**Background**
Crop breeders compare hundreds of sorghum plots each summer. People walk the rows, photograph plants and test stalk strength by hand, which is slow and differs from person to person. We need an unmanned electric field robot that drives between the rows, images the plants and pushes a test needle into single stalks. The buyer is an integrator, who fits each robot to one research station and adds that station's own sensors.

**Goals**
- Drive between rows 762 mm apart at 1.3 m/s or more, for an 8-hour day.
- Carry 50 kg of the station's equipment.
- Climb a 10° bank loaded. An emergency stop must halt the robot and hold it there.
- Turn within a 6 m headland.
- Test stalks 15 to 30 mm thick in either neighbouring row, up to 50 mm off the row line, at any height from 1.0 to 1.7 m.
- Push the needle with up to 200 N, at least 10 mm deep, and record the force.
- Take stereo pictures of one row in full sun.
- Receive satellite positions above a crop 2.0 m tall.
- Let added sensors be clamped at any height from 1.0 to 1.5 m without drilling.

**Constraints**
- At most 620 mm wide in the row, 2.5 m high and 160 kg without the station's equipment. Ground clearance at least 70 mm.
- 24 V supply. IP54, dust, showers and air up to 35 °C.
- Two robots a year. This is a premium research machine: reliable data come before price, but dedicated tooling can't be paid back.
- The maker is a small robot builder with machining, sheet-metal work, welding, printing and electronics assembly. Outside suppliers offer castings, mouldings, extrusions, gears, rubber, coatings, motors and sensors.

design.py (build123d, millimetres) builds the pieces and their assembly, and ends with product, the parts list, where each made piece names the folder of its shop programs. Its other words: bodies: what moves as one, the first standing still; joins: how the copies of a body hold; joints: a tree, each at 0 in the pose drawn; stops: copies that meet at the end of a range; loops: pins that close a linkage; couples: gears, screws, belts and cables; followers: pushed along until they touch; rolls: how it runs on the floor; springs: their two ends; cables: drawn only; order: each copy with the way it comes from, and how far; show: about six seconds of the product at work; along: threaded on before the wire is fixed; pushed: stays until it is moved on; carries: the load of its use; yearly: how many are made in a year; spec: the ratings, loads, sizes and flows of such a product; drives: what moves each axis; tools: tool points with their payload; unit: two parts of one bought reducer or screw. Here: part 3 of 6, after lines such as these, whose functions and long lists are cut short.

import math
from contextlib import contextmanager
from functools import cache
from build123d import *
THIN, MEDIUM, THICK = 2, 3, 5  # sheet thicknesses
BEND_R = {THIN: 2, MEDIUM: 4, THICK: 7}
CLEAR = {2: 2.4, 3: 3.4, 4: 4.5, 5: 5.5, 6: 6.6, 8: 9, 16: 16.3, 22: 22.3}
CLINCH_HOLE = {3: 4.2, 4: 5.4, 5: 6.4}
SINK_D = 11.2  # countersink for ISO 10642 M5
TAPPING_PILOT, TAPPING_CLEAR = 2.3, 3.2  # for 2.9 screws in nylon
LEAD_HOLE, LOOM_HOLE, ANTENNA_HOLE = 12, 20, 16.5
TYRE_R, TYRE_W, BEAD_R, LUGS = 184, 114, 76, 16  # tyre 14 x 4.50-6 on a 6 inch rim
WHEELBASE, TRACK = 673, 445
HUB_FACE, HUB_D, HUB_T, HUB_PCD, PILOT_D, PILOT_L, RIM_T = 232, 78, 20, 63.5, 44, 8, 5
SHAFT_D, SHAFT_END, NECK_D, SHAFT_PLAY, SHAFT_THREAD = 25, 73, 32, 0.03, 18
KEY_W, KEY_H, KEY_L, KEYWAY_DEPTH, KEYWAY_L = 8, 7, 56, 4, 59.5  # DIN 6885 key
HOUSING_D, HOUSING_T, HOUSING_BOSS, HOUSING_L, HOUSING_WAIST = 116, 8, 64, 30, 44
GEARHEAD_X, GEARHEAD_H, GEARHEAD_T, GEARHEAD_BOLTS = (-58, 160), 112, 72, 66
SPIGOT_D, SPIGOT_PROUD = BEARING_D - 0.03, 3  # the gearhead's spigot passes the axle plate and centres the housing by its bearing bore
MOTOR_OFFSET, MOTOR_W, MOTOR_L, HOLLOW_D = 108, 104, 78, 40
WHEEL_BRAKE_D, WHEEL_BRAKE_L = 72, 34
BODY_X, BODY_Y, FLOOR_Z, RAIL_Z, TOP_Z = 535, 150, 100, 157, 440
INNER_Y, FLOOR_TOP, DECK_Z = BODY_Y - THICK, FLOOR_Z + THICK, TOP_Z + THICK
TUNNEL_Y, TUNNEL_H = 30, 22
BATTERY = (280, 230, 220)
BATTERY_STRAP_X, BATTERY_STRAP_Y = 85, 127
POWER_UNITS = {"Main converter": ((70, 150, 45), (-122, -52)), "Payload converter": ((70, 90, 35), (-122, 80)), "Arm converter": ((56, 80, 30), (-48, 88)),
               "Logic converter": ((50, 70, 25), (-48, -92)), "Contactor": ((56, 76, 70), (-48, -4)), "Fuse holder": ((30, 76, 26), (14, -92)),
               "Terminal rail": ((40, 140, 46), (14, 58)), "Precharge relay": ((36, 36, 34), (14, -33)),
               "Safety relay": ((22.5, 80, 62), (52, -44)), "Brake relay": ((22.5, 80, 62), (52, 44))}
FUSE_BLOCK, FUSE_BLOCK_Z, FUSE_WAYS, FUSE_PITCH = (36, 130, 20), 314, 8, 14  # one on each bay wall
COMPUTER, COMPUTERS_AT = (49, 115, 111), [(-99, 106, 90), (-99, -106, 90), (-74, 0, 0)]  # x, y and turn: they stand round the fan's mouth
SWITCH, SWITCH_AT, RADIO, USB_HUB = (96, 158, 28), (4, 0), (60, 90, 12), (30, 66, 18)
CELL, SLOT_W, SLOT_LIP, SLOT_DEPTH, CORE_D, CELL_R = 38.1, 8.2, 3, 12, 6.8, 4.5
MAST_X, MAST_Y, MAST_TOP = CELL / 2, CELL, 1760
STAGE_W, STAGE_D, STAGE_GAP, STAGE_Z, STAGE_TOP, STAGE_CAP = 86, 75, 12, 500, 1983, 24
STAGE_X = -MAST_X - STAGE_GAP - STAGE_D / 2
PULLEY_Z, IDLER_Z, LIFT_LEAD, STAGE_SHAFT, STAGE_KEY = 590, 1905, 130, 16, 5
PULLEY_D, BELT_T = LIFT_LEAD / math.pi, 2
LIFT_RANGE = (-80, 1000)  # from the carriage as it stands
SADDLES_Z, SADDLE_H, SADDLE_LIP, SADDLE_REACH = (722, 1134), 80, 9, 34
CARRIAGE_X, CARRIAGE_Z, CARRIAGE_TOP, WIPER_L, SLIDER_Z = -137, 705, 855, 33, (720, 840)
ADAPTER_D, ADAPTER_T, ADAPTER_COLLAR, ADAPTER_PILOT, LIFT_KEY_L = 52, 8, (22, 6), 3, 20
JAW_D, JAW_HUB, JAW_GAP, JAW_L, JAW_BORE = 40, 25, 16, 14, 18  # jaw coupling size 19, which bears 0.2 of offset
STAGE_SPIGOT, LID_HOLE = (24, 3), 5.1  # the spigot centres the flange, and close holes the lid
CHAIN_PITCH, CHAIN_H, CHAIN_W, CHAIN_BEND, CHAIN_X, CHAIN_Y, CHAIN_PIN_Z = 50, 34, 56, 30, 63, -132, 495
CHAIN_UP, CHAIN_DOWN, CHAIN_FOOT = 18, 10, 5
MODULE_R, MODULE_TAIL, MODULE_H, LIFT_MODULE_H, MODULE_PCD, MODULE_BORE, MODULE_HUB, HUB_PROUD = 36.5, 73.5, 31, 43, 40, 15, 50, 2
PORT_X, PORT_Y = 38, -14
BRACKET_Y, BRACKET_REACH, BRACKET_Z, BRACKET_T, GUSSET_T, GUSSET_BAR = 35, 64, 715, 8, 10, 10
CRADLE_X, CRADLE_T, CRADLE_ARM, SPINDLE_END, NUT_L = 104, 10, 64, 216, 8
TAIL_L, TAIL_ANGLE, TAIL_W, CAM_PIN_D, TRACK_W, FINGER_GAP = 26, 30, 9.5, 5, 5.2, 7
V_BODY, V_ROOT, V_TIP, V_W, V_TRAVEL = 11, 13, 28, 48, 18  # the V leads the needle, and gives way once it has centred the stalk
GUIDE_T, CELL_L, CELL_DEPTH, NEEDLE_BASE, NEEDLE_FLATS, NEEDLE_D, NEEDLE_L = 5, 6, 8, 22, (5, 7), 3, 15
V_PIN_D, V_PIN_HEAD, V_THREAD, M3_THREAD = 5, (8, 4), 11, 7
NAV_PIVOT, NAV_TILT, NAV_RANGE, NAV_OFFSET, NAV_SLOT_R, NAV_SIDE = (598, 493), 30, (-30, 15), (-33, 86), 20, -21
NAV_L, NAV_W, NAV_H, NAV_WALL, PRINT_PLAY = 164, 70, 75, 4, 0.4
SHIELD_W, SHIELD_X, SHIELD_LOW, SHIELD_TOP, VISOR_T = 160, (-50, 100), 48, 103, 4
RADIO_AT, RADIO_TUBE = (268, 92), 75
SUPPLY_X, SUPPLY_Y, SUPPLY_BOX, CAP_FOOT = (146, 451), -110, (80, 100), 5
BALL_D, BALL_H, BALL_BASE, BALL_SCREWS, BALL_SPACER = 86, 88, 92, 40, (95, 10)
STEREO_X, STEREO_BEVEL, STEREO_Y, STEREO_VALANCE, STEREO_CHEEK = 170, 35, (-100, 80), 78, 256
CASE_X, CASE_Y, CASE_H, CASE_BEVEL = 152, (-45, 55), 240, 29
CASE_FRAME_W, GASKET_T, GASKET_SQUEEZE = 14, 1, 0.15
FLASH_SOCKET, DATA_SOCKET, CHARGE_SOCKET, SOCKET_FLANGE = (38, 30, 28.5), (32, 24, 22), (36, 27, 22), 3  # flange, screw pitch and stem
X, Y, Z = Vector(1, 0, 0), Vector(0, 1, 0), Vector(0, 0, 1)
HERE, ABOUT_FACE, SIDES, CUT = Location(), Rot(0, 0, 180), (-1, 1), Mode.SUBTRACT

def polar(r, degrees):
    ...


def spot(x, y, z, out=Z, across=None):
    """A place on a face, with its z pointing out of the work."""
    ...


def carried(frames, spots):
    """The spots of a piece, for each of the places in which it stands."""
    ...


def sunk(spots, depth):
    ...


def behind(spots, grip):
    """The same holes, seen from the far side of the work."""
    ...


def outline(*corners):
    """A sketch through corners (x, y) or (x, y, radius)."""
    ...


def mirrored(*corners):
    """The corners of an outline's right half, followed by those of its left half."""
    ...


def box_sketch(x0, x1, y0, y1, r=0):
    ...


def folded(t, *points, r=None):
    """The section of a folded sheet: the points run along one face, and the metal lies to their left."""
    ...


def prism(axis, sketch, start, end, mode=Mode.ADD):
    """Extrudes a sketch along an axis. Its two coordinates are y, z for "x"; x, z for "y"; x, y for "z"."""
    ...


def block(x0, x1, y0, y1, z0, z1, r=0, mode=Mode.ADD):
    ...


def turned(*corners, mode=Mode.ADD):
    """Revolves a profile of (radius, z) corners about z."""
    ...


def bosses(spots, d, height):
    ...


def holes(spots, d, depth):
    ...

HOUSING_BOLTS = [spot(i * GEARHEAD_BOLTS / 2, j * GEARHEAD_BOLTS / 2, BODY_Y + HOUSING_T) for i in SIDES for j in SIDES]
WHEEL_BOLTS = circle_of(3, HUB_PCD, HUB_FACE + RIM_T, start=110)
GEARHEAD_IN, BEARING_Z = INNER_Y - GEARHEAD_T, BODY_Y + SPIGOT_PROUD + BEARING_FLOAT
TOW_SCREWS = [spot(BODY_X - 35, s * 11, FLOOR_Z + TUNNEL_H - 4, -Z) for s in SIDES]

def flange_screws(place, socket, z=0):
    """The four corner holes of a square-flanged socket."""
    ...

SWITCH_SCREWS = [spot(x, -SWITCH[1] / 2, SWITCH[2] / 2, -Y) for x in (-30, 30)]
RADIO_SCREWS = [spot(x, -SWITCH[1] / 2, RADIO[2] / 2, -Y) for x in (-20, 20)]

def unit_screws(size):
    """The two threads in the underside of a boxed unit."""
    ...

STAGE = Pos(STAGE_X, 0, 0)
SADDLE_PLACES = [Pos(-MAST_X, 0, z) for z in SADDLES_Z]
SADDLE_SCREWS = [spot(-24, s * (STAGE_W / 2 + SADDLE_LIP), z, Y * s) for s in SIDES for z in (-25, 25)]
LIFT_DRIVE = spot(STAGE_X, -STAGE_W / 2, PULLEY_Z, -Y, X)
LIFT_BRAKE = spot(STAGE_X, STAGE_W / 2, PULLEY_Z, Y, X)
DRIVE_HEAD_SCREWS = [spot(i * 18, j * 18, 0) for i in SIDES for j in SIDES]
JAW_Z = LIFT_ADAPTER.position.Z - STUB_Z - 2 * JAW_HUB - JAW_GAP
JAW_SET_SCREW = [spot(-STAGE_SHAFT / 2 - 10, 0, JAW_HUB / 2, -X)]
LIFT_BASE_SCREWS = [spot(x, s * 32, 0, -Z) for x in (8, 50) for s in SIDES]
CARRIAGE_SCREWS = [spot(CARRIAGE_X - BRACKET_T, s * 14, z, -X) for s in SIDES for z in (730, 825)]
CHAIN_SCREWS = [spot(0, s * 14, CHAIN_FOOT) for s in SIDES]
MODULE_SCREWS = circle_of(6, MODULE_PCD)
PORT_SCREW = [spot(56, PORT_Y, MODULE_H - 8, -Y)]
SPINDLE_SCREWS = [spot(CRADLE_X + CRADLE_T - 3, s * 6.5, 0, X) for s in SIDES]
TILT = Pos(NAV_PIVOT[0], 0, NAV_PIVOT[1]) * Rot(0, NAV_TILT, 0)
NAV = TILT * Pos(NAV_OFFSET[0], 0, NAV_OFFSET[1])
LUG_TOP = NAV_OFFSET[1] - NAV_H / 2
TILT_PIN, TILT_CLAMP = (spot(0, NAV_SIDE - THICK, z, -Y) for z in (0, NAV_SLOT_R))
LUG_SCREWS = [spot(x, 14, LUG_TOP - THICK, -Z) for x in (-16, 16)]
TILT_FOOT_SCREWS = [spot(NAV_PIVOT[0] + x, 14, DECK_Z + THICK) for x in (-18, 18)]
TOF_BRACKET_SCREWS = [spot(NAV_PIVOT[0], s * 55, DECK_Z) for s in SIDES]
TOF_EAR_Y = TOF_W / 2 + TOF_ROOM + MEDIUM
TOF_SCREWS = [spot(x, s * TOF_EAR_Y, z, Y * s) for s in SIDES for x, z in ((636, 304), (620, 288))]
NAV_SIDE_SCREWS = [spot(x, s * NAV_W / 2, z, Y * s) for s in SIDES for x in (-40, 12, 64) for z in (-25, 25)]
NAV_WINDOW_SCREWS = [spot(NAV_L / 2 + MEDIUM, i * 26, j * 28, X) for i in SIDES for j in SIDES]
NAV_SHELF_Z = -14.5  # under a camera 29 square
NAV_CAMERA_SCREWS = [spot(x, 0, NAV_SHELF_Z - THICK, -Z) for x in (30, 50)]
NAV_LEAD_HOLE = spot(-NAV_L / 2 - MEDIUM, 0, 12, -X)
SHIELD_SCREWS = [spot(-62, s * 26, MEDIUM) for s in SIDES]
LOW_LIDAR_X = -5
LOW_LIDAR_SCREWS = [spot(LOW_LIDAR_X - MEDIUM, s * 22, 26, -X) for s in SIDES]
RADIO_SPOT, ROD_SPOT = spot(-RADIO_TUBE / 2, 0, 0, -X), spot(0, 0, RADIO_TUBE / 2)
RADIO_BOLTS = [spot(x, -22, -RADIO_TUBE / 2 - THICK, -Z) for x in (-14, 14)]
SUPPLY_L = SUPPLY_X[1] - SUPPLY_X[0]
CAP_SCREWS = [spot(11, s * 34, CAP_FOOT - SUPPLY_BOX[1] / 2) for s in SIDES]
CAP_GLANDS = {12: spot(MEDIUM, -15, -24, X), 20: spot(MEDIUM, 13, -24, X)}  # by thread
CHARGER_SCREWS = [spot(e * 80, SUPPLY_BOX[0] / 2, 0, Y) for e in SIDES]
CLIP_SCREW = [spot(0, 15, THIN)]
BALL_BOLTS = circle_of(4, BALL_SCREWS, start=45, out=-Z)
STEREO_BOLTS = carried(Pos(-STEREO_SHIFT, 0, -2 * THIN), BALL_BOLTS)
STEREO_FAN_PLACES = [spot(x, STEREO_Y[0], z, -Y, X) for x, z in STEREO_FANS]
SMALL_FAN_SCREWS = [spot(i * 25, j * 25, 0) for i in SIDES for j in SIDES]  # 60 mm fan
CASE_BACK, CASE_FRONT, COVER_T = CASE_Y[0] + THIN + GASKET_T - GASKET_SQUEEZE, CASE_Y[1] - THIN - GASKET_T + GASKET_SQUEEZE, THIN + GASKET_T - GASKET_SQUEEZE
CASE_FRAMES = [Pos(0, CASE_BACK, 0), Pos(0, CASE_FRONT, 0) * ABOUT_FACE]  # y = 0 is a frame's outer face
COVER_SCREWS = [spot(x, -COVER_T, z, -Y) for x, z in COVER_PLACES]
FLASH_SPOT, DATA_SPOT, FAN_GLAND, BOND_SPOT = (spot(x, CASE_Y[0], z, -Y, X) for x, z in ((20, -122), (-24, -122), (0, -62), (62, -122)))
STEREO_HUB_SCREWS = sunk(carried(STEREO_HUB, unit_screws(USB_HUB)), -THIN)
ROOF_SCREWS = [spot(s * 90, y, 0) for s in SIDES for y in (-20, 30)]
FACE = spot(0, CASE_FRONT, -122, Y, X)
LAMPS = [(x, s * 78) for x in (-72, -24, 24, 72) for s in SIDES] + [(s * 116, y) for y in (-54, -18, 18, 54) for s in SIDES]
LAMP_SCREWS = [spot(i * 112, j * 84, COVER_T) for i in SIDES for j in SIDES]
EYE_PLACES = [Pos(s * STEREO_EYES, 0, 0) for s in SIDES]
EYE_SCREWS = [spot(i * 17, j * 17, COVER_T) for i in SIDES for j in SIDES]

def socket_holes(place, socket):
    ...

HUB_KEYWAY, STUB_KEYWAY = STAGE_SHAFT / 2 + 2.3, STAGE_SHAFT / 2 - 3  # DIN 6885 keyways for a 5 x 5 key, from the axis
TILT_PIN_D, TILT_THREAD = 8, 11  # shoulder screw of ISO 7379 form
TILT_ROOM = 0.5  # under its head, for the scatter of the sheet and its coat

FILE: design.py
def make_tilt_foot():
    y, (x, z), r = NAV_SIDE - THICK, NAV_PIVOT, NAV_SLOT_R
    with BuildPart() as foot:
        prism("x", folded(THICK, (y, z + 32), (y, DECK_Z), (28, DECK_Z)), x - 32, x + 32)
        prism("y", outline((x - 32, DECK_Z), (x + 32, DECK_Z), (x + 32, z + 32, 32), (x - 32, z + 32, 32)), y, 28, Mode.INTERSECT)
        with BuildSketch(Plane.XZ.offset(-y)):
            with BuildLine():
                arc = CenterArc((x, z), r, 90 - NAV_TILT - NAV_RANGE[1], NAV_RANGE[1] - NAV_RANGE[0])
            SlotArc(arc, 5.2)
        extrude(amount=-THICK, mode=CUT)
        holes([TILT * TILT_PIN], TILT_PIN_D, THICK)
        holes(TILT_FOOT_SCREWS, CLEAR[5], THICK)
    return foot.part


def make_tilt_lug():
    with BuildPart() as lug:
        prism("x", folded(THICK, (28, LUG_TOP), (NAV_SIDE, LUG_TOP), (NAV_SIDE, -14)), -26, 26)
        prism("y", outline(*mirrored((14, -14, 11), (26, LUG_TOP - 24), (26, LUG_TOP))), NAV_SIDE, 28, Mode.INTERSECT)
        holes(sunk([TILT_PIN], THICK), 6, THICK)
        holes(sunk([TILT_CLAMP], THICK), 5, THICK)
        holes(LUG_SCREWS, CLEAR[4], THICK)
    return lug.part


NAV_LUG_THREADS = sunk(carried(NAV.inverse() * TILT, LUG_SCREWS), THICK)
NAV_SHIELD_THREADS = sunk(carried(Pos(0, 0, NAV_H / 2), SHIELD_SCREWS), MEDIUM)


def make_camera_housing():
    x, y, z = NAV_L / 2, NAV_W / 2, NAV_H / 2
    with BuildPart() as housing:
        block(-x, x, -y, y, -z, z)
        block(-x, x, NAV_WALL - y, y - NAV_WALL, NAV_WALL - z, z - NAV_WALL, mode=CUT)
        holes(NAV_SIDE_SCREWS, TAPPING_CLEAR, NAV_WALL)
        holes(NAV_LUG_THREADS + NAV_SHIELD_THREADS, 4, NAV_WALL)
    return housing.part


def make_camera_carrier():
    """Four rails between a rear cap, the camera's shelf and the window's frame"""
    x, y, z = NAV_L / 2, NAV_W / 2 - NAV_WALL - PRINT_PLAY, NAV_H / 2 - NAV_WALL - PRINT_PLAY
    with BuildPart() as carrier:
        block(-x, x, -y, y, -z, z)
        block(4 - x, x, 11 - y, y - 11, -z, z, mode=CUT)
        block(4 - x, x - 10, -y, y, 15 - z, z - 15, mode=CUT)
        block(24, 56, -y, y, NAV_SHELF_Z - THICK, NAV_SHELF_Z)
        block(x - 10, x, -y, y, -z, z)
        block(-x - MEDIUM, -x, -NAV_W / 2, NAV_W / 2, -NAV_H / 2, NAV_H / 2)
        holes([spot(x, 0, 0, X)], 44, 10)
        holes([NAV_LEAD_HOLE], LEAD_HOLE, MEDIUM)
        holes(sunk([NAV_LEAD_HOLE], MEDIUM), LEAD_HOLE + 6, 4)
        holes(sunk(NAV_SIDE_SCREWS, NAV_WALL) + sunk(NAV_WINDOW_SCREWS, MEDIUM), TAPPING_PILOT, 12)
        holes(sunk(NAV_SHIELD_THREADS, NAV_WALL), 5, 3)
        holes(NAV_CAMERA_SCREWS, CLEAR[3], THICK)
    return carrier.part


def make_camera_window():
    with BuildPart() as window:
        prism("x", box_sketch(-NAV_W / 2, NAV_W / 2, -NAV_H / 2, NAV_H / 2, 3), NAV_L / 2, NAV_L / 2 + MEDIUM)
        holes(NAV_WINDOW_SCREWS, TAPPING_CLEAR, MEDIUM)
    return window.part


def make_sun_shield():
    """Two visors, between which the low lidar scans, and the wall that carries it."""
    (x0, x1), y, wall = SHIELD_X, SHIELD_W / 2, LOW_LIDAR_X
    visor = outline((x0, -y + 10, 4), (x1, -y, 55), (x1, y, 55), (x0, y - 10, 4))
    with BuildPart() as shield:
        prism("z", visor, SHIELD_LOW, SHIELD_LOW + VISOR_T)
        prism("z", visor, SHIELD_TOP, SHIELD_TOP + VISOR_T)
        for s in SIDES:
            block(x0 + 1, wall + 8, s * (y - 12 - VISOR_T), s * (y - 12), SHIELD_LOW, SHIELD_TOP)
        block(x0 + 1, x0 + 1 + MEDIUM, 12 - y, y - 12, SHIELD_LOW, SHIELD_TOP)
        block(wall - MEDIUM, wall, -NAV_W / 2, NAV_W / 2, 0, SHIELD_LOW)
        block(-72, wall, -NAV_W / 2, NAV_W / 2, 0, MEDIUM)
        for s in SIDES:
            prism("y", outline((wall, 0), (wall, SHIELD_LOW), (x0 + 1, SHIELD_LOW), (x0 + 1, 12), (-72, MEDIUM), (-72, 0)), s * NAV_W / 2, s * (NAV_W / 2 - MEDIUM))
        holes([spot(wall + 30, 0, SHIELD_LOW + VISOR_T)], 55, VISOR_T)
        holes(SHIELD_SCREWS, CLEAR[4], MEDIUM)
        holes(LOW_LIDAR_SCREWS, CLEAR[3], MEDIUM)
        holes([spot(wall, 0, 22, X)], 16, MEDIUM)
    return shield.part


TOF_CLINCH = sunk(TOF_BRACKET_SCREWS, THICK) + sunk(TILT_FOOT_SCREWS, 2 * THICK)


def make_depth_camera_bracket():
    y = TOF_EAR_Y
    ear = outline((564, TOP_Z), (564, 330, 40), (606, 272, 14), (656, 272, 14), (656, 322, 30), (636, 350, 40), (636, TOP_Z))
    with BuildPart() as bracket:
        prism("x", folded(MEDIUM, (y, 270), (y, TOP_Z), (-y, TOP_Z), (-y, 270)), 560, 660)
        prism("y", ear, -y, y, Mode.INTERSECT)
        holes(TOF_CLINCH, CLINCH_HOLE[5], MEDIUM)
        holes(TOF_SCREWS, CLEAR[5], MEDIUM)
    return bracket.part


def make_radio_bracket():
    h = RADIO_TUBE / 2
    with BuildPart() as bracket:
        Box(RADIO_TUBE, RADIO_TUBE, RADIO_TUBE)
        block(MEDIUM - h, h - MEDIUM, -h, h, MEDIUM - h, h - MEDIUM, mode=CUT)
        holes([RADIO_SPOT, ROD_SPOT], ANTENNA_HOLE, MEDIUM)
        holes(sunk(RADIO_BOLTS, THICK), CLEAR[5], MEDIUM)
    return bracket.part


def make_supply_box():
    x, y, z = SUPPLY_L / 2, SUPPLY_BOX[0] / 2, SUPPLY_BOX[1] / 2
    with BuildPart() as box:
        block(-x, x, -y, y, -z, z)
        block(-x, x, THIN - y, y - THIN, THIN - z, z - THIN, mode=CUT)
        holes(CHARGER_SCREWS, CLEAR[4], THIN)
    return box.part


def supply_cap():
    """An end wall with a spigot for the tube, and a foot for the deck."""
    y, z, inset = SUPPLY_BOX[0] / 2, SUPPLY_BOX[1] / 2, THIN + PRINT_PLAY
    block(0, MEDIUM, -y, y, -z, z)
    block(-12, 0, inset - y, y - inset, inset - z, z - inset)
    block(-12, 0, inset + 2 - y, y - inset - 2, inset + 2 - z, z - inset - 2, mode=CUT)
    block(0, 18, -y, y, -z, CAP_FOOT - z)
    holes(CAP_SCREWS, CLEAR[5], CAP_FOOT)


def make_supply_cap():
    with BuildPart() as cap:
        supply_cap()
    return cap.part


def make_gland_cap():
    with BuildPart() as cap:
        supply_cap()
        for d, place in CAP_GLANDS.items():
            holes([place], d + PRINT_PLAY, MEDIUM)
    return cap.part


BALL_SPACER_PROFILE = [(10, 0), (BALL_SPACER[0] / 2, 0), (BALL_SPACER[0] / 2, BALL_SPACER[1] - 1), (BALL_SPACER[0] / 2 - 1, BALL_SPACER[1]), (10, BALL_SPACER[1])]


def make_ball_spacer():
    with BuildPart() as spacer:
        turned(*BALL_SPACER_PROFILE)
        holes(BALL_BOLTS, CLEAR[6], BALL_SPACER[1])
    return spacer.part


def make_stereo_hood():
    """Roof, bevels and cheeks, and a rear valance for the two fans, which blow over the outside of the sealed case."""
    x, b, (y0, y1), low = STEREO_X, STEREO_BEVEL, STEREO_Y, STEREO_VALANCE
    side = outline((y0 + 5, 1), (y0 + 5, -low), (-30, -STEREO_CHEEK, 6), (y1 - 20, -STEREO_CHEEK, 6), (y1, -STEREO_CHEEK + 40), (y1, 1))
    flat = x - b - 4
    with BuildPart() as hood:
        prism("y", folded(THIN, *mirrored((x, -STEREO_CHEEK), (x, -b), (x - b, 0))), y0, y1)
        prism("x", side, -x, x, Mode.INTERSECT)
        prism("x", outline((-52, -88, 8), (58, -88, 8), (58, -204, 8), (-14, -204, 8)), -x, x, CUT)
        prism("x", folded(THIN, (y0 + 20, 0), (y0, 0), (y0, -low)), -flat, flat)
        prism("y", outline(*mirrored((x, -low), (x, -b), (x - b + 6, -6))), y0, y0 + THIN)
        holes(STEREO_FAN_PLACES, 56, THIN)
        holes(carried(STEREO_FAN_PLACES, SMALL_FAN_SCREWS), CLEAR[3], THIN)
        holes(STEREO_BOLTS, CLEAR[6], 2 * THIN)
        holes(ROOF_SCREWS, CLEAR[4], THIN)
    return hood.part


def case_outline(inset=0):
    """The section of the stereo camera's case, or a line that far inside it."""
    x, top, slant, r = CASE_X - inset, -THIN - inset, inset * math.tan(math.radians(22.5)), max(BEND_R[THIN] + THIN - inset, 2)
    return outline(*mirrored((x, inset - CASE_H), (x, -THIN - CASE_BEVEL - slant, r), (CASE_X - CASE_BEVEL - slant, top, r)))


def make_stereo_case():
    """Sides, bevels and roof; with its floor and two frames it is welded tight."""
    with BuildPart() as case:
        prism("y", folded(THIN, *mirrored((CASE_X, -CASE_H), (CASE_X, -THIN - CASE_BEVEL), (CASE_X - CASE_BEVEL, -THIN))), CASE_BACK, CASE_FRONT)
        holes(sunk(ROOF_SCREWS, THIN), CLINCH_HOLE[4], THIN)
        holes(STEREO_BOLTS, CLEAR[6], THIN)
    return case.part


def make_stereo_floor():
    with BuildPart() as floor:
        block(THIN - CASE_X, CASE_X - THIN, CASE_BACK, CASE_FRONT, -CASE_H, THIN - CASE_H)
    return floor.part


FRAME_THREADS = sunk(COVER_SCREWS, COVER_T)


def make_stereo_frame():
    """Gives a cover its sealing face and its threads"""
    with BuildPart() as frame:
        prism("y", case_outline(THIN), 0, THICK)
        prism("y", case_outline(THIN + CASE_FRAME_W), 0, THICK, CUT)
        holes(FRAME_THREADS, 4, THICK)
    return frame.part


def case_cover(y0, y1, frame):
    """A cover or its gasket, with the holes for one frame's screws."""
    prism("y", case_outline(), y0, y1)
    holes(carried(frame, COVER_SCREWS), CLEAR[4], THIN + GASKET_T)


def face_holes():
    """For the sealed lamps and lens tubes, and the screws that draw them against the gasket."""
    holes(carried(FACE, [spot(*p, COVER_T) for p in LAMPS]), 27, THIN + GASKET_T)
    holes(carried(FACE, sunk(EYE_PLACES, -COVER_T)), 33, THIN + GASKET_T)
    holes(carried(FACE, LAMP_SCREWS + carried(EYE_PLACES, EYE_SCREWS)), CLEAR[3], THIN + GASKET_T)


def make_stereo_back():
    with BuildPart() as back:
        case_cover(CASE_Y[0], CASE_Y[0] + THIN, CASE_FRAMES[0])
        socket_holes(FLASH_SPOT, FLASH_SOCKET)
        socket_holes(DATA_SPOT, DATA_SOCKET)
        holes([FAN_GLAND], 12.3, THIN)
        holes([BOND_SPOT, *STEREO_HUB_SCREWS], CLEAR[4], THIN)
    return back.part


def make_back_gasket():
    y = CASE_Y[0] + THIN
    with BuildPart() as gasket:
        case_cover(y, y + GASKET_T, CASE_FRAMES[0])
        prism("y", case_outline(THIN + CASE_FRAME_W), y, y + GASKET_T, CUT)
    return gasket.part


def make_stereo_face():
    with BuildPart() as face:
        case_cover(CASE_Y[1] - THIN, CASE_Y[1], CASE_FRAMES[1])
        face_holes()
    return face.part


def make_face_gasket():
    """One sheet seals the frame, the flash ring and both cameras"""
    y = CASE_Y[1] - THIN
    with BuildPart() as gasket:
        case_cover(y - GASKET_T, y, CASE_FRAMES[1])
        face_holes()
    return gasket.part


# ---------------------------------------------------------------- bought: standard parts

BUTTON_HEAD = {3: (5.7, 1.65, 2), 4: (7.6, 2.2, 2.5), 5: (9.5, 2.75, 3), 6: (10.5, 3.3, 4), 8: (14, 4.4, 5)}  # across, high, key
CAP_HEAD = {2: (3.8, 2, 1.5), 3: (5.5, 3, 2.5), 5: (8.5, 5, 4), 8: (13, 8, 6)}
NUTS = {"Lock nut": {3: (5.5, 4), 4: (7, 5), 5: (8, 6.2), 6: (10, 7), 8: (13, 9.2)}, "Nut": {2: (4, 1.6), 6: (10, 5.2)}, "Panel nut": {16: (24, 8)}, "Ring nut": {12: (17, 5), 20: (26, 5), 22: (27, 5)}}  # across flats, high
GLANDS = {12: (15, 22), 20: (24, 28)}  # across flats, high
CLINCH_BODY = {3: (6.3, 1.5), 4: (7.9, 2), 5: (8.7, 2)}


def hexagon(across, z0, z1, mode=Mode.ADD):
    prism("z", outline(*[polar(across / math.sqrt(3), 60 * k) for k in range(6)]), z0, z1, mode)


def make_button_screw(d, length):
    across, high, key = BUTTON_HEAD[d]
    with BuildPart() as screw:
        turned((0, -length), (d / 2, -length), (d / 2, 0), (across / 2, 0), (across / 2, 0.15 * high), (0.42 * across, 0.55 * high), (0.28 * across, high), (0, high))
        hexagon(key, 0.3 * high, high, CUT)
    return screw.part


def make_cap_screw(d, length):
    across, high, key = CAP_HEAD[d]
    with BuildPart() as screw:
        turned((0, -length), (d / 2, -length), (d / 2, 0), (across / 2, 0), (across / 2, high), (0, high))
        hexagon(key, high / 2, high, CUT)
    return screw.part


def make_countersunk_screw(d, length):
    with BuildPart() as screw:
        turned((0, -length), (d / 2, -length), (d / 2, (d - SINK_D) / 2), (SINK_D / 2, 0), (0, 0))
        hexagon(3, -1.9, 0, CUT)
    return screw.part


def make_tapping_screw():
    with BuildPart() as screw:
        turned((0, -13), (0.3, -13), (1.45, -10.7), (1.45, 0), (2.75, 0), (2.75, 1.4), (1.8, 2.4), (0, 2.4))
    return screw.part


def make_nut(kind, d):
    across, high = NUTS[kind][d]
    with BuildPart() as nut:
        hexagon(across, 0, high)
        Hole(d / 2)
    return nut.part


def make_clinch_nut(d):
    across, high = CLINCH_BODY[d]
    with BuildPart() as nut:
        turned((d / 2, -0.9), (CLINCH_HOLE[d] / 2, -0.9), (CLINCH_HOLE[d] / 2, 0), (across / 2, 0), (across / 2, high), (d / 2, high))
    return nut.part


def make_ring(bore, across, high):
    """A standoff, a bearing's ring or a seal."""
    with BuildPart() as ring:
        turned((bore / 2, 0), (across / 2, 0), (across / 2, high), (bore / 2, high))
    return ring.part


GLAND_THREAD = 8


def make_gland(d):
    (across, high), bore = GLANDS[d], 0.275 * d
    with BuildPart() as gland:
        turned((0, -GLAND_THREAD), (d / 2, -GLAND_THREAD), (d / 2, 5.5), (0.56 * across, 5.5), (0.56 * across, high - 6), (0.4 * across, high), (0, high))
        hexagon(across, 0, 3.5)
        Hole(bore)
    return gland.part


def make_rivet():
    grip = MEDIUM + THICK
    with BuildPart() as rivet:
        turned((0, 3), (2.6, 2.2), (4.35, 0), (2.5, 0), (2.5, -grip), (4.35, -grip), (2.6, -grip - 2.2), (0, -grip - 3))
    return rivet.part


SLOT_NUT_Z = (-1.2, -9.2)


def make_slot_nut():
    """For the 8 mm slot of the 1.5 inch series; z = 0 is the section's face."""
    with BuildPart() as nut:
        prism("x", outline(*mirrored((6, SLOT_NUT_Z[1]), (9.2, -6), (9.2, -SLOT_LIP), (3.9, -SLOT_LIP), (3.9, SLOT_NUT_Z[0]))), -10, 10)
        Hole(4)
    return nut.part


def make_key(width, height, length):
    with BuildPart() as key:
        block(-width / 2, width / 2, 0, height, 0, length)
    return key.part


def make_set_screw(d, length):
    with BuildPart() as screw:
        turned((0, -length), (0.35 * d, -length), (d / 2, 0.15 * d - length), (d / 2, 0), (0, 0))
        hexagon(d / 2, -2, 0, CUT)
    return screw.part


CAM_PIN_L = 22


def make_cam_pin():
    with BuildPart() as pin:
        Cylinder(CAM_PIN_D / 2, CAM_PIN_L, align=(Align.CENTER, Align.CENTER, Align.MIN))
        chamfer(pin.edges().filter_by(GeomType.CIRCLE), 0.4)
    return pin.part

V_PIN_L, V_PIN_THREAD = V_TRAVEL + V_BODY, GUIDE_T + V_THREAD - 2


def make_v_pin():
    """A shoulder screw; z = 0 is its shoulder."""
    (across, high), r = V_PIN_HEAD, V_PIN_D / 2
    with BuildPart() as screw:
        turned((0, -V_PIN_THREAD), (2, -V_PIN_THREAD), (2, 0), (r, 0), (r, V_PIN_L), (across / 2, V_PIN_L), (across / 2, V_PIN_L + high), (0, V_PIN_L + high))
        hexagon(2.5, V_PIN_L + high / 2, V_PIN_L + high, CUT)
    return screw.part


def make_shoulder_screw():
    r, top = TILT_PIN_D / 2 - 0.025, TILT_ROOM + 5.5
    with BuildPart() as screw:
        turned((0, -THICK - TILT_THREAD), (3, -THICK - TILT_THREAD), (3, -THICK), (r, -THICK), (r, TILT_ROOM), (6.5, TILT_ROOM), (6.5, top), (0, top))
        hexagon(4, top - 3, top, CUT)
    return screw.part


# ---------------------------------------------------------------- bought: wheels and their drives

LUG_ROWS = ((-8, -9, 167, TYRE_R), (24, -2, 166, TYRE_R - 0.5), (48, 5, 152, TYRE_R - 6), (TYRE_W / 2, 7.5, 142, TYRE_R - 22))  # across the tread, degrees round, root, top


def tyre_lug(side):
    """One bar of the chevron tread."""
    return Solid.make_loft([outline((root, -11), (top, -7), (top, 7), (root, 11)).outer_wire().moved(Pos(0, 0, side * z) * Rot(0, 0, turn))
                            for z, turn, root, top in LUG_ROWS], ruled=True)


def make_tyre():
    w, crown = TYRE_W / 2, TYRE_R - 13
    skin = [(BEAD_R, 42), (BEAD_R + 8, 42), (BEAD_R + 10, 47), (122, w + 1.5, 70), (crown, w - 5, 24)]
    lining = [(crown - 10, w - 24), (122, w - 6), (BEAD_R + 10, 33), (BEAD_R, 32)]
    with BuildPart() as tyre:
        turned(*skin, *[(r, -z, *radius) for r, z, *radius in skin[::-1] + lining[::-1]], *lining)
        add([tyre_lug(side).rotate(Axis.Z, 360 * (k + side / 4) / LUGS + 3.4) for side in SIDES for k in range(LUGS)])
    return tyre.part


def make_rim():
    disc, mid = HUB_FACE - TRACK / 2, Pos(0, 0, -TRACK / 2)
    skin = [(BEAD_R + 8, 45, 1), (BEAD_R + 8, 42), (BEAD_R, 42), (BEAD_R, 27, 3), (64, 21, 3)]
    back = [(61, 23, 6), (BEAD_R - 3, 29, 3), (BEAD_R - 3, 45, 4)]
    with BuildPart() as rim:
        turned(*skin, *[(r, -z, *fillet_r) for r, z, *fillet_r in skin[::-1] + back[::-1]], (61, disc), (PILOT_D / 2 + 0.1, disc),
               (PILOT_D / 2 + 0.1, disc + RIM_T), (42, disc + RIM_T), (46, disc + RIM_T - 2), (61, disc + RIM_T - 2, 4), *back)
        holes(carried(mid, WHEEL_BOLTS), CLEAR[8], RIM_T)
        bosses([spot(*polar(64, 50), 23)], 9, 20)  # valve
    return rim.part


GEARHEAD_THREADS = sunk(HOUSING_BOLTS, HOUSING_T + THICK)
MOTOR_OUTLET = (MOTOR_OFFSET, MOTOR_W / 2 + 8, 14)


def make_gearmotor():
    """A flat 50:1 gearhead with the brushless motor, its Hall sensors and its spring-applied brake on the inner face."""
    (x0, x1), h, m, top = GEARHEAD_X, GEARHEAD_H / 2, MOTOR_W / 2, BODY_Y + SPIGOT_PROUD
    with BuildPart() as unit:
        block(x0, x1, -h, h, GEARHEAD_IN, INNER_Y, 10)
        turned((0, INNER_Y), (SPIGOT_D / 2, INNER_Y), (SPIGOT_D / 2, top - 0.5), (SPIGOT_D / 2 - 0.5, top), (0, top))
        prism("z", outline(*mirrored((m - 18, -m), (m, 18 - m), (m, m - 18), (m - 18, m))).moved(Pos(MOTOR_OFFSET, 0)), GEARHEAD_IN - MOTOR_L, GEARHEAD_IN)
        block(MOTOR_OFFSET - m, MOTOR_OFFSET + m, -m, m, GEARHEAD_IN - 14, GEARHEAD_IN, 8)
        bosses([spot(MOTOR_OFFSET, 0, GEARHEAD_IN - MOTOR_L, -Z)], WHEEL_BRAKE_D, WHEEL_BRAKE_L)
        block(MOTOR_OFFSET - 12, MOTOR_OFFSET + 12, m, m + 14, MOTOR_OUTLET[2] - 12, MOTOR_OUTLET[2] + 12)
        holes([spot(0, 0, top)], HOLLOW_D + 0.1, top - GEARHEAD_IN)
        holes([spot(0, 0, 115)], HOLLOW_D + 30.1, 12)
        holes(GEARHEAD_THREADS, 8, 16)
    return unit.part


def make_gearhead_output():
    r = HOLLOW_D / 2
    with BuildPart() as output:
        turned((SHAFT_D / 2, GEARHEAD_IN - 1), (r, GEARHEAD_IN - 1), (r, 103.05), (r + 15, 103.05), (r + 15, 114.95), (r, 114.95), (r, BODY_Y - 1),
               (NECK_D / 2, BODY_Y - 1), (NECK_D / 2, BEARING_Z), (SHAFT_D / 2, BEARING_Z))
        block(-KEY_W / 2, KEY_W / 2, 0, SHAFT_D / 2 + 3.3, GEARHEAD_IN - 1, BODY_Y - 4, mode=CUT)
    return output.part


def make_tow_ring():
    z = FLOOR_Z + TUNNEL_H
    with BuildPart() as ring:
        block(BODY_X - 46, BODY_X + 8, -21, 21, z - 4, z, 6)
        with Locations(Pos(BODY_X + 16, 0, z - 20) * Rot(0, 48, 0)):
            Torus(20, 4.5)
        holes(TOW_SCREWS, CLEAR[6], 4)
    return ring.part


# ---------------------------------------------------------------- bought: supply and electronics

BATTERY_POLES = [spot(e * 122, -95, BATTERY[2] - 35) for e in SIDES]  # sunk in the corners behind the door, where a spanner reaches them


def make_battery():
    l, w, h = BATTERY
    with BuildPart() as pack:
        prism("x", outline(*mirrored((w / 2, 0), (w / 2, h, 6))), -l / 2, l / 2)
        for x, y, z in (pole.position for pole in BATTERY_POLES):
            block(x - 18, x + 18, -w / 2, y + 20, z, h, mode=CUT)
        bosses(BATTERY_POLES, 18, 11)
        prism("x", outline((-w / 2, h - 84), (34 - w / 2, h - 84), (34 - w / 2, h - 24), (10 - w / 2, h - 24), (10 - w / 2, h - 50, 4), (-w / 2, h - 50)), -50, 50, CUT)  # the fingers hook behind its lip
    return pack.part


def make_battery_strap():
    w, h = BATTERY[1] / 2, BATTERY[2]
    with BuildPart() as strap:
        prism("x", outline(*mirrored((BATTERY_STRAP_Y + 9, 0), (BATTERY_STRAP_Y + 9, THIN), (w + THIN, THIN), (w + THIN, h + THIN, 8))), -19, 19)
        prism("x", outline(*mirrored((w, 0), (w, h, 5))), -19, 19, CUT)
        block(-22, 22, -w - 7, -w, 100, 140)  # buckle
        holes([spot(0, s * BATTERY_STRAP_Y, THIN) for s in SIDES], CLEAR[5], THIN)
    return strap.part


def make_converter(size):
    l, w, h = size
    with BuildPart() as unit:
        block(-l / 2, l / 2, -w / 2, w / 2, 0, h)
        with Locations((0, -9, h)), GridLocations(8, 0, int(l / 8) - 1, 1):
            Box(4, w - 18, h / 2, mode=CUT)
        holes(unit_screws(size), 4, 8)
    return unit.part


def make_contactor():
    size = l, w, h = POWER_UNITS["Contactor"][0]
    with BuildPart() as unit:
        block(-l / 2 + 12, l / 2 - 12, -w / 2, w / 2, 0, 10, 8)
        bosses([HERE], l - 4, h - 14)
        bosses([spot(0, s * 13, h - 14) for s in SIDES], 10, 14)
        holes(unit_screws(size), 4, 8)
    return unit.part


def make_fuse_holder():
    size = l, w, h = POWER_UNITS["Fuse holder"][0]
    with BuildPart() as unit:
        block(-l / 2, l / 2, -w / 2, w / 2, 0, h - 12, 4)
        block(-9, 9, -14, 14, h - 12, h - 4)
        bosses([spot(0, s * 25, h - 12) for s in SIDES], 10, 12)
        holes(unit_screws(size), 4, 8)
    return unit.part


def make_terminal_rail():
    size = l, w, h = POWER_UNITS["Terminal rail"][0]
    with BuildPart() as unit:
        block(-17.5, 17.5, -w / 2, w / 2, 0, 10)  # 35 mm top-hat rail
        prism("y", outline(*mirrored((l / 2, 10), (l / 2, h - 10), (l / 2 - 8, h))), 6 - w / 2, w / 2 - 6)
        with Locations((0, 0, h)), GridLocations(0, 10, 1, 12):
            Box(l, 1, 20, mode=CUT)
        holes(unit_screws(size), 4, 8)
    return unit.part


def make_relay(size):
    """A module with a row of screw terminals along its top."""
    l, w, h = size
    with BuildPart() as unit:
        block(-l / 2, l / 2, -w / 2, w / 2, 0, h, 1)
        with Locations((0, 0, h)), GridLocations(0, 10, 1, int(w / 10) - 1):
            Box(6, 6, 2, mode=CUT)
        holes(unit_screws(size), 4, 8)
    return unit.part


def make_fuse_block():
    l, w, h = FUSE_BLOCK
    with BuildPart() as unit:
        block(-l / 2, l / 2, -w / 2, w / 2, 0, h - 6, 3)
        with Locations((0, 0, h - 3)), GridLocations(0, FUSE_PITCH, 1, FUSE_WAYS):
            Box(19, 5, 6)  # blade fuses
        holes(unit_screws(FUSE_BLOCK), 4, 8)
    return unit.part


def make_usb_hub():
    l, w, h = USB_HUB
    with BuildPart() as unit:
        block(-l / 2, l / 2, -w / 2, w / 2, 0, h, 3)
        holes(unit_screws(USB_HUB), 4, 8)
    return unit.part


def make_computer():
    l, w, h = COMPUTER
    with BuildPart() as unit:
        prism("x", box_sketch(-w / 2, w / 2, 0, h, 7), -l / 2, l / 2)
        with Locations((0, 0, h)), GridLocations(0, 22, 1, 4):
            Box(14, 15, 2, mode=CUT)  # sockets
        holes(unit_screws(COMPUTER), 4, 8)
    return unit.part


def make_network_switch():
    l, w, h = SWITCH
    with BuildPart() as unit:
        block(-l / 2, l / 2, -w / 2, w / 2, 0, h, 2)
        with Locations((l / 2, 0, h / 2)), GridLocations(0, 17, 1, 8):
            Box(2, 14, 12, mode=CUT)  # RJ45 sockets
        holes(SWITCH_SCREWS, 3, 7)
    return unit.part


def make_radio_modem():
    l, w, h = RADIO
    with BuildPart() as unit:
        block(-l / 2, l / 2, -SWITCH[1] / 2, w - SWITCH[1] / 2, 0, h, 2)
        holes(RADIO_SCREWS, 3, 7)
    return unit.part


def make_fan(size, screws, depth):
    with BuildPart() as fan:
        block(-size / 2, size / 2, -size / 2, size / 2, 0, depth, 4)
        holes([spot(0, 0, depth)], size - 4, depth)
        bosses([HERE], 0.4 * size, depth)
        with Locations(*[Rot(0, 0, 360 * k / 7) * Pos(0.33 * size, 0, depth / 2) * Rot(40, 0, 0) for k in range(7)]):
            Box(0.32 * size, 0.8 * depth, 1)
        holes([spot(i * screws / 2, j * screws / 2, depth) for i in SIDES for j in SIDES], 4.3, depth)
    return fan.part


def make_fan_guard(size, screws, t):
    with BuildPart() as guard:
        block(-size / 2, size / 2, -size / 2, size / 2, 0, t, 3)
        for r in range(10, size // 2 - 5, 6):
            turned((r, 0), (r + 4.5, 0), (r + 4.5, t), (r, t), mode=CUT)
        with Locations(*[Rot(0, 0, 45 * k) * Pos(0, 0, t / 2) for k in range(4)]):
            Box(size - 1, 1.6, t)
        holes([spot(i * screws / 2, j * screws / 2, t) for i in SIDES for j in SIDES], CLEAR[3], t)
    return guard.part


PLUG_L, STEM_L = 44, 16


def make_panel_socket():
    """A sealed socket with its keyed plug in place."""
    with BuildPart() as socket:
        turned((0, -STEM_L), (8, -STEM_L), (8, 0), (11.5, 0), (11.5, 3), (9, 3), (9, 7), (10.5, 7), (10.5, 22), (8, 24), (8, 34), (5.5, PLUG_L), (0, PLUG_L))
    return socket.part


def flanged(socket, *plug):
    """A socket's stem and gasketed flange, with a profile in front of it."""
    side, _, stem = socket
    block(-side / 2, side / 2, -side / 2, side / 2, 0, SOCKET_FLANGE, 3)
    turned((0, -STEM_L), (stem / 2, -STEM_L), (stem / 2, SOCKET_FLANGE), *plug)
    holes(flange_screws(HERE, socket, SOCKET_FLANGE), CLEAR[3], SOCKET_FLANGE)


def make_metal_socket(socket, length):
    """With its plug, coupling nut and cable clamp in place."""
    r = socket[2] / 2
    with BuildPart() as unit:
        flanged(socket, (r, 10), (r + 1.5, 10), (r + 1.5, 28, 1), (r - 1, 29), (r - 1, length - 16), (r - 4, length - 10), (r - 4, length, 1), (0, length))
    return unit.part


def make_charge_socket():
    r = CHARGE_SOCKET[2] / 2
    with BuildPart() as unit:
        flanged(CHARGE_SOCKET, (r, 6), (r + 1, 6), (r + 1, 18, 2), (2.5, 18), (2.5, 20), (0, 20))
    return unit.part


def make_capped_socket():
    with BuildPart() as socket:
        turned((0, -STEM_L), (8, -STEM_L), (8, 0), (15, 0), (15, 4), (13, 4), (13, 20, 2), (0, 20))
    return socket.part


def make_push_button():
    with BuildPart() as button:
        turned((0, -28), (8, -28), (8, 0), (10, 0), (9, 2), (6.5, 2), (6.5, 3), (0, 3))
    return button.part


def make_stop_button():
    with BuildPart() as button:
        turned((0, -42), (11, -42), (11, 0), (14, 0), (14, 4), (11, 6), (11, 11), (16, 13), (16, 22, 3), (0, 24))
    return button.part


def make_isolator():
    with BuildPart() as switch:
        turned((0, -42), (11, -42), (11, 0), (19, 0), (19, 4, 2), (0, 4))
        block(-15, 15, -3, 3, 4, 9, 2)
    return switch.part


def make_rocker_switch():
    with BuildPart() as switch:
        block(-9.5, 9.5, -6.35, 6.35, -11, 0)
        prism("y", outline(*mirrored((9.5, -8), (10.1, -THIN))), -3, 3)  # snap wings
        block(-3.9, 3.9, -2.4, 2.4, -17, -11)
        block(-10.5, 10.5, -7.5, 7.5, 0, 2)
        prism("y", outline((-8, 2), (8, 2), (8, 5), (-8, 3)), -5, 5)
    return switch.part


def make_flash_charger():
    with BuildPart() as unit:
        block(-110, 110, -30, SUPPLY_BOX[0] / 2 - THIN, -40, 40)
        holes(sunk(CHARGER_SCREWS, THIN), 4, 8)
    return unit.part


def make_grommet(hole, wall, bore):
    r, lip = hole / 2, 1.2
    with BuildPart() as grommet:
        turned((bore / 2, lip), (r + 2, lip), (r + 2, 0), (r, 0), (r, -wall), (r + 0.8, -wall), (r, -wall - lip), (bore / 2, -wall - lip))
    return grommet.part


def make_edging(size, wall, lip):
    """Lines an opening; z = 0 is the sheet's face, over which the lip stands."""
    skin = 1.2
    with BuildPart() as edging:
        for grow, z0, z1, mode in ((2, 0, lip, Mode.ADD), (0, -wall, 0, Mode.ADD), (0.8, -wall - skin, -wall, Mode.ADD), (-skin, -wall - skin, lip, CUT)):
            block(-size[0] / 2 - grow, size[0] / 2 + grow, -size[1] / 2 - grow, size[1] / 2 + grow, z0, z1, size[2] + grow, mode)
    return edging.part


def make_cable_clip():
    with BuildPart() as clip:
        with BuildSketch(Plane.YZ):
            with Locations((0, 8)):
                Circle(8)
            add(box_sketch(0, 21, 0, THIN))
            with Locations((0, 8)):
                Circle(6.1, mode=CUT)
        extrude(amount=6, both=True)
        holes(CLIP_SCREW, CLEAR[4], THIN)
    return clip.part


def make_lead_clip():
    with BuildPart() as clip:
        with BuildSketch(Plane.YZ):
            with Locations((0, 3)):
                Circle(3)
            add(box_sketch(0, 12, 0, 1))
            with Locations((0, 3)):
                Circle(1.8, mode=CUT)
        extrude(amount=4, both=True)
        holes([spot(0, 8, 1)], CLEAR[3], 1)
    return clip.part


def make_cable_tie():
    x, y = MAST_X, MAST_Y
    with BuildPart() as tie:
        prism("z", outline((x + 1.5, y + 1.5, 6), (-x - 1.5, y + 1.5, 6), (-x - 1.5, -y - 1.5, 6), (-6, -y - 9, 4), (x + 1.5, -y - 9, 4)), -5, 5)
        prism("z", outline((x, y, CELL_R), (-x, y, CELL_R), (-x, -y, CELL_R), (-5.6, -y - 7.5, 2.5), (x, -y - 7.5, 2.5)), -5, 5, CUT)
    return tie.part


# ---------------------------------------------------------------- bought: lift and joint modules

CAVITY, BELT_BACK = 30, PULLEY_D / 2 + BELT_T  # the inside of the stage
STAGE_THREADS = [STAGE.inverse() * s for s in sunk(carried(SADDLE_PLACES, SADDLE_SCREWS), SADDLE_LIP) + carried([LIFT_DRIVE, LIFT_BRAKE], DRIVE_HEAD_SCREWS)]


def make_stage_profile():
    x, y = STAGE_D / 2, STAGE_W / 2
    with BuildPart() as profile:
        block(-x, x, -y, y, STAGE_Z + STAGE_CAP, STAGE_TOP - STAGE_CAP, 4)
        block(-CAVITY, CAVITY, -CAVITY, CAVITY, PULLEY_Z - 35, IDLER_Z + 35, mode=CUT)
        for s in SIDES:
            block(-x, -CAVITY, s * 18, s * 22, SLIDER_Z[0] + LIFT_RANGE[0], SLIDER_Z[1] + LIFT_RANGE[1], mode=CUT)  # gaps beside the cover strip
            for groove in (-26, 16):
                block(groove, groove + 2, s * (y - 1.5), s * y, PULLEY_Z + 45, STAGE_TOP - 110, mode=CUT)
        bosses([spot(0, -y, PULLEY_Z, -Y)], STAGE_SPIGOT[0] - 0.03, STAGE_SPIGOT[1])
        holes([spot(0, y, PULLEY_Z, Y)], STAGE_SHAFT + 0.05, STAGE_W + STAGE_SPIGOT[1])
        holes([spot(0, y - 3, IDLER_Z, Y)], STAGE_SHAFT + 0.05, STAGE_W - 6)
        holes(STAGE_THREADS, 5, 10)
    return profile.part


def make_stage_cap():
    with BuildPart() as cap:
        block(-STAGE_D / 2 - 1, STAGE_D / 2 + 1, -STAGE_W / 2, STAGE_W / 2, 0, STAGE_CAP, 4)
        block(-STAGE_D / 2 - 2.5, -STAGE_D / 2, -22, 22, 6, STAGE_CAP - 6)  # clamps the cover strip
        bosses([spot(-STAGE_D / 2 - 2.5, s * 15, STAGE_CAP / 2, -X) for s in SIDES], 5.5, 1.2)
    return cap.part


def make_stage_carriage():
    face = -STAGE_D / 2
    with BuildPart() as carriage:
        prism("z", box_sketch(CARRIAGE_X - STAGE_X, face - 0.1, -STAGE_W / 2 + 3, STAGE_W / 2 - 3, 2), CARRIAGE_Z, CARRIAGE_TOP)
        for s in SIDES:
            block(face - 1, 1 - CAVITY, s * 18.1, s * 21.9, *SLIDER_Z)
        block(0.1 - CAVITY, -BELT_BACK, 0.1 - CAVITY, CAVITY - 0.1, *SLIDER_Z)
        holes(carried(STAGE.inverse(), sunk(CARRIAGE_SCREWS, BRACKET_T)), 6, 12)
    return carriage.part


def make_stage_wiper():
    face = -STAGE_D / 2 - 0.1
    with BuildPart() as wiper:
        prism("y", outline((face, 0), (face, WIPER_L), (face - 10, WIPER_L, 4), (face - 21, 0)), 3 - STAGE_W / 2, STAGE_W / 2 - 3)
    return wiper.part


SHAFT_OUT = STAGE_W / 2 + JAW_Z + JAW_HUB


def make_drive_pulley():
    """Its z is the robot's -y; both shaft ends carry a key."""
    r, y = STAGE_SHAFT / 2 - 0.01, CAVITY - 0.1
    with BuildPart() as pulley:
        turned((0, -STAGE_W / 2 - 34), (r, -STAGE_W / 2 - 34), (r, -y), (PULLEY_D / 2, -y), (PULLEY_D / 2, y), (r, y), (r, SHAFT_OUT - 0.5), (r - 0.5, SHAFT_OUT), (0, SHAFT_OUT))
        for z0, z1 in ((SHAFT_OUT - LIFT_KEY_L - 2, SHAFT_OUT - 2), (-STAGE_W / 2 - 30, -STAGE_W / 2 - 12)):
            block(0.01 - STAGE_KEY / 2, STAGE_KEY / 2 - 0.01, 0, r + 2, z0, z1)
    return pulley.part


def make_idler_pulley():
    r, y = STAGE_SHAFT / 2, CAVITY - 0.1
    with BuildPart() as pulley:
        turned((0, -y - 9), (r, -y - 9), (r, -y), (PULLEY_D / 2, -y), (PULLEY_D / 2, y), (r, y), (r, y + 9), (0, y + 9))
    return pulley.part


def make_stage_belt():
    with BuildPart() as belt:
        with BuildSketch(Plane.XZ):
            with Locations((0, (PULLEY_Z + IDLER_Z) / 2)):
                SlotCenterToCenter(IDLER_Z - PULLEY_Z, 2 * BELT_BACK, rotation=90)
                SlotCenterToCenter(IDLER_Z - PULLEY_Z, PULLEY_D, rotation=90, mode=CUT)
        extrude(amount=12.5, both=True)
    return belt.part


def make_brake():
    """Holds the carriage when the power is off"""
    with BuildPart() as brake:
        block(-26, 26, -26, 26, 0, 5, 6)
        bosses([HERE], 40, 44)
        holes([spot(0, 0, 36)], 34.1, 36)
        holes(sunk(DRIVE_HEAD_SCREWS, -5), CLEAR[5], 5)
    return brake.part


def make_brake_hub():
    with BuildPart() as hub:
        turned((STAGE_SHAFT / 2, 10), (17, 10), (17, 35.9), (STAGE_SHAFT / 2, 35.9))
        block(-STAGE_KEY / 2, STAGE_KEY / 2, -HUB_KEYWAY, 0, 10, 36, mode=CUT)
    return hub.part


def jaws(turns, z0, z1, mode=Mode.ADD):
    """Claws of 45 degrees, between a coupling's bore and its rim."""
    for turn in turns:
        prism("z", outline((0, 0), polar(JAW_D, turn - 22.5), polar(JAW_D, turn + 22.5)), z0, z1, mode)


def make_coupling_hub():
    with BuildPart() as hub:
        jaws((45, 225), JAW_HUB, JAW_HUB + JAW_L)
        block(-JAW_D, JAW_D, -JAW_D, JAW_D, 0, JAW_HUB)
        turned((STAGE_SHAFT / 2, 0), (JAW_D / 2, 0), (JAW_D / 2, JAW_HUB + JAW_L), (JAW_BORE / 2 + 3, JAW_HUB + JAW_L), (JAW_BORE / 2 + 3, JAW_HUB), (STAGE_SHAFT / 2, JAW_HUB), mode=Mode.INTERSECT)
        block(0, HUB_KEYWAY, -STAGE_KEY / 2, STAGE_KEY / 2, 0, JAW_HUB, mode=CUT)
        holes(sunk(JAW_SET_SCREW, -2), 5, 13)
    return hub.part


def make_coupling_spider():
    with BuildPart() as spider:
        turned((JAW_BORE / 2 + 3, 0), (JAW_D / 2, 0), (JAW_D / 2, JAW_GAP), (JAW_BORE / 2 + 3, JAW_GAP))
        jaws((45, 135, 225, 315), 0, JAW_GAP, CUT)
        turned((JAW_BORE / 2, 0), (JAW_BORE / 2 + 3, 0), (JAW_BORE / 2 + 3, JAW_GAP), (JAW_BORE / 2, JAW_GAP))
    return spider.part


HUB_DEPTH, LID_SCREWS = 14, [polar(MODULE_R - 4, turn) for turn in (90, 150, 210, 270)] + [(PORT_X - 5, 5 - MODULE_R), (MODULE_TAIL - 7, MODULE_R - 7), (MODULE_TAIL - 5, PORT_Y + 5)]


def make_module_case(height, base=0):
    """A series-elastic joint module: motor, gears, spring, encoders and driver lie in its finned case."""
    r, tail = MODULE_R, MODULE_TAIL
    fins = [Rot(0, 0, turn) * Pos(r, 0) for turn in range(96, 270, 12)] + [Pos(x, s * r) * Rot(0, 0, 90) for s, last in ((-1, 34), (1, 64)) for x in range(4, last, 6)]
    with BuildPart() as case:
        prism("z", outline((-r, r, r), (-r, -r, r), (PORT_X, -r, 3), (PORT_X, PORT_Y), (tail, PORT_Y), (tail, r, 9)), 0, height)
        with Locations(*carried(fins, [Pos(0, 0, height / 2)])):
            Box(5, 3, height - 8, mode=CUT)
        lid_screws = [spot(x, y, height) for x, y in LID_SCREWS]
        holes(lid_screws, 4.6, 1.6)
        bosses(sunk(lid_screws, 1.6), 3.8, 1.6)
        if base:
            block(PORT_X - 3, tail, -r, PORT_Y + 3, 0, base)
            holes(LIFT_BASE_SCREWS, 4, 8)
        holes([spot(0, 0, height)], MODULE_HUB + 0.1, HUB_DEPTH)
        holes([spot(0, 0, height - HUB_DEPTH + 4)], MODULE_HUB + 6.1, 4)
        holes([spot(0, 0, height)], MODULE_BORE, height)
        holes(behind(MODULE_SCREWS, 0), 5, 12)
        holes(PORT_SCREW, 3, 8)
    return case.part


def make_module_output():
    """z = 0 is its flange face."""
    r, low = MODULE_HUB / 2, 0.05 - HUB_DEPTH - HUB_PROUD
    with BuildPart() as output:
        turned((MODULE_BORE / 2, 0), (r, 0), (r, low + 3.9), (r + 3, low + 3.9), (r + 3, low), (MODULE_BORE / 2, low))
        holes(MODULE_SCREWS, 5, 12)
    return output.part


SLIP_R, SLIP_L = MODULE_BORE / 2 - 0.025, MODULE_H - HUB_DEPTH


def make_slip_ring():
    """A capsule in the elbow's bore, so that the gripper's loom isn't twisted"""
    with BuildPart() as stator:
        turned((0, 0), (SLIP_R, 0), (SLIP_R, SLIP_L), (3.05, SLIP_L), (3.05, SLIP_L - 4), (5.05, SLIP_L - 4), (5.05, 2), (0, 2))
    return stator.part


def make_slip_ring_rotor():
    """Its soft collar turns with the module's output."""
    with BuildPart() as rotor:
        turned((0, 2.05), (5, 2.05), (5, SLIP_L - 4.05), (3, SLIP_L - 4.05), (3, SLIP_L + 3), (SLIP_R, SLIP_L + 3), (SLIP_R, SLIP_L + 9), (0, SLIP_L + 9))
    return rotor.part


CHAIN_PLATE, CHAIN_PLAY, CHAIN_STUD = 3, 0.3, 10


def chain_cheeks(outer, sketch, pin):
    """The two side plates of a chain's link or end: outer ones with eyes, or inner ones with studs."""
    y = CHAIN_W / 2 if outer else CHAIN_W / 2 - CHAIN_PLATE - CHAIN_PLAY
    for s in SIDES:
        prism("y", sketch, s * (y - CHAIN_PLATE), s * y)
    pins = [spot(pin[0], s * y, pin[1], Y * s) for s in SIDES]
    if outer:
        holes(pins, CHAIN_STUD + 0.2, CHAIN_PLATE)
    else:
        bosses(pins, CHAIN_STUD, CHAIN_PLATE + CHAIN_PLAY)


def make_chain_link():
    h, p, y = CHAIN_H / 2, CHAIN_PITCH, CHAIN_W / 2
    with BuildPart() as link:
        chain_cheeks(True, outline((-h, h, h), (-h, -h, h), (p - 12, -h), (p - h - 0.5, -7), (p - h - 0.5, 7), (p - 12, h)), (0, 0))
        chain_cheeks(False, outline((h + 1, h), (h + 1, -h), (p + h, -h, h), (p + h, h, h)), (p, 0))
        for s in SIDES:
            block(h + 1, p - h - 1, -y, y, s * (h - 3), s * h)
    return link.part


def make_chain_end(outer, high):
    h, y = CHAIN_H / 2, CHAIN_W / 2
    with BuildPart() as end:
        block(-h, h, -y, y, 0, CHAIN_FOOT)
        chain_cheeks(outer, outline(*mirrored((h, 0), (h, high + h, h))), (0, high))
        holes(CHAIN_SCREWS, CLEAR[5], CHAIN_FOOT)
    return end.part


# ---------------------------------------------------------------- bought: gripper drive and sensors

def make_spindle_motor():
    with BuildPart() as motor:
        bosses([spot(CRADLE_X, 0, 0, -X)], 16.8, 62)
        holes([spot(CRADLE_X, 0, 0, X)], 5.05, 14)
        holes(sunk(SPINDLE_SCREWS, CRADLE_T - 3), 2, 4)
    return motor.part
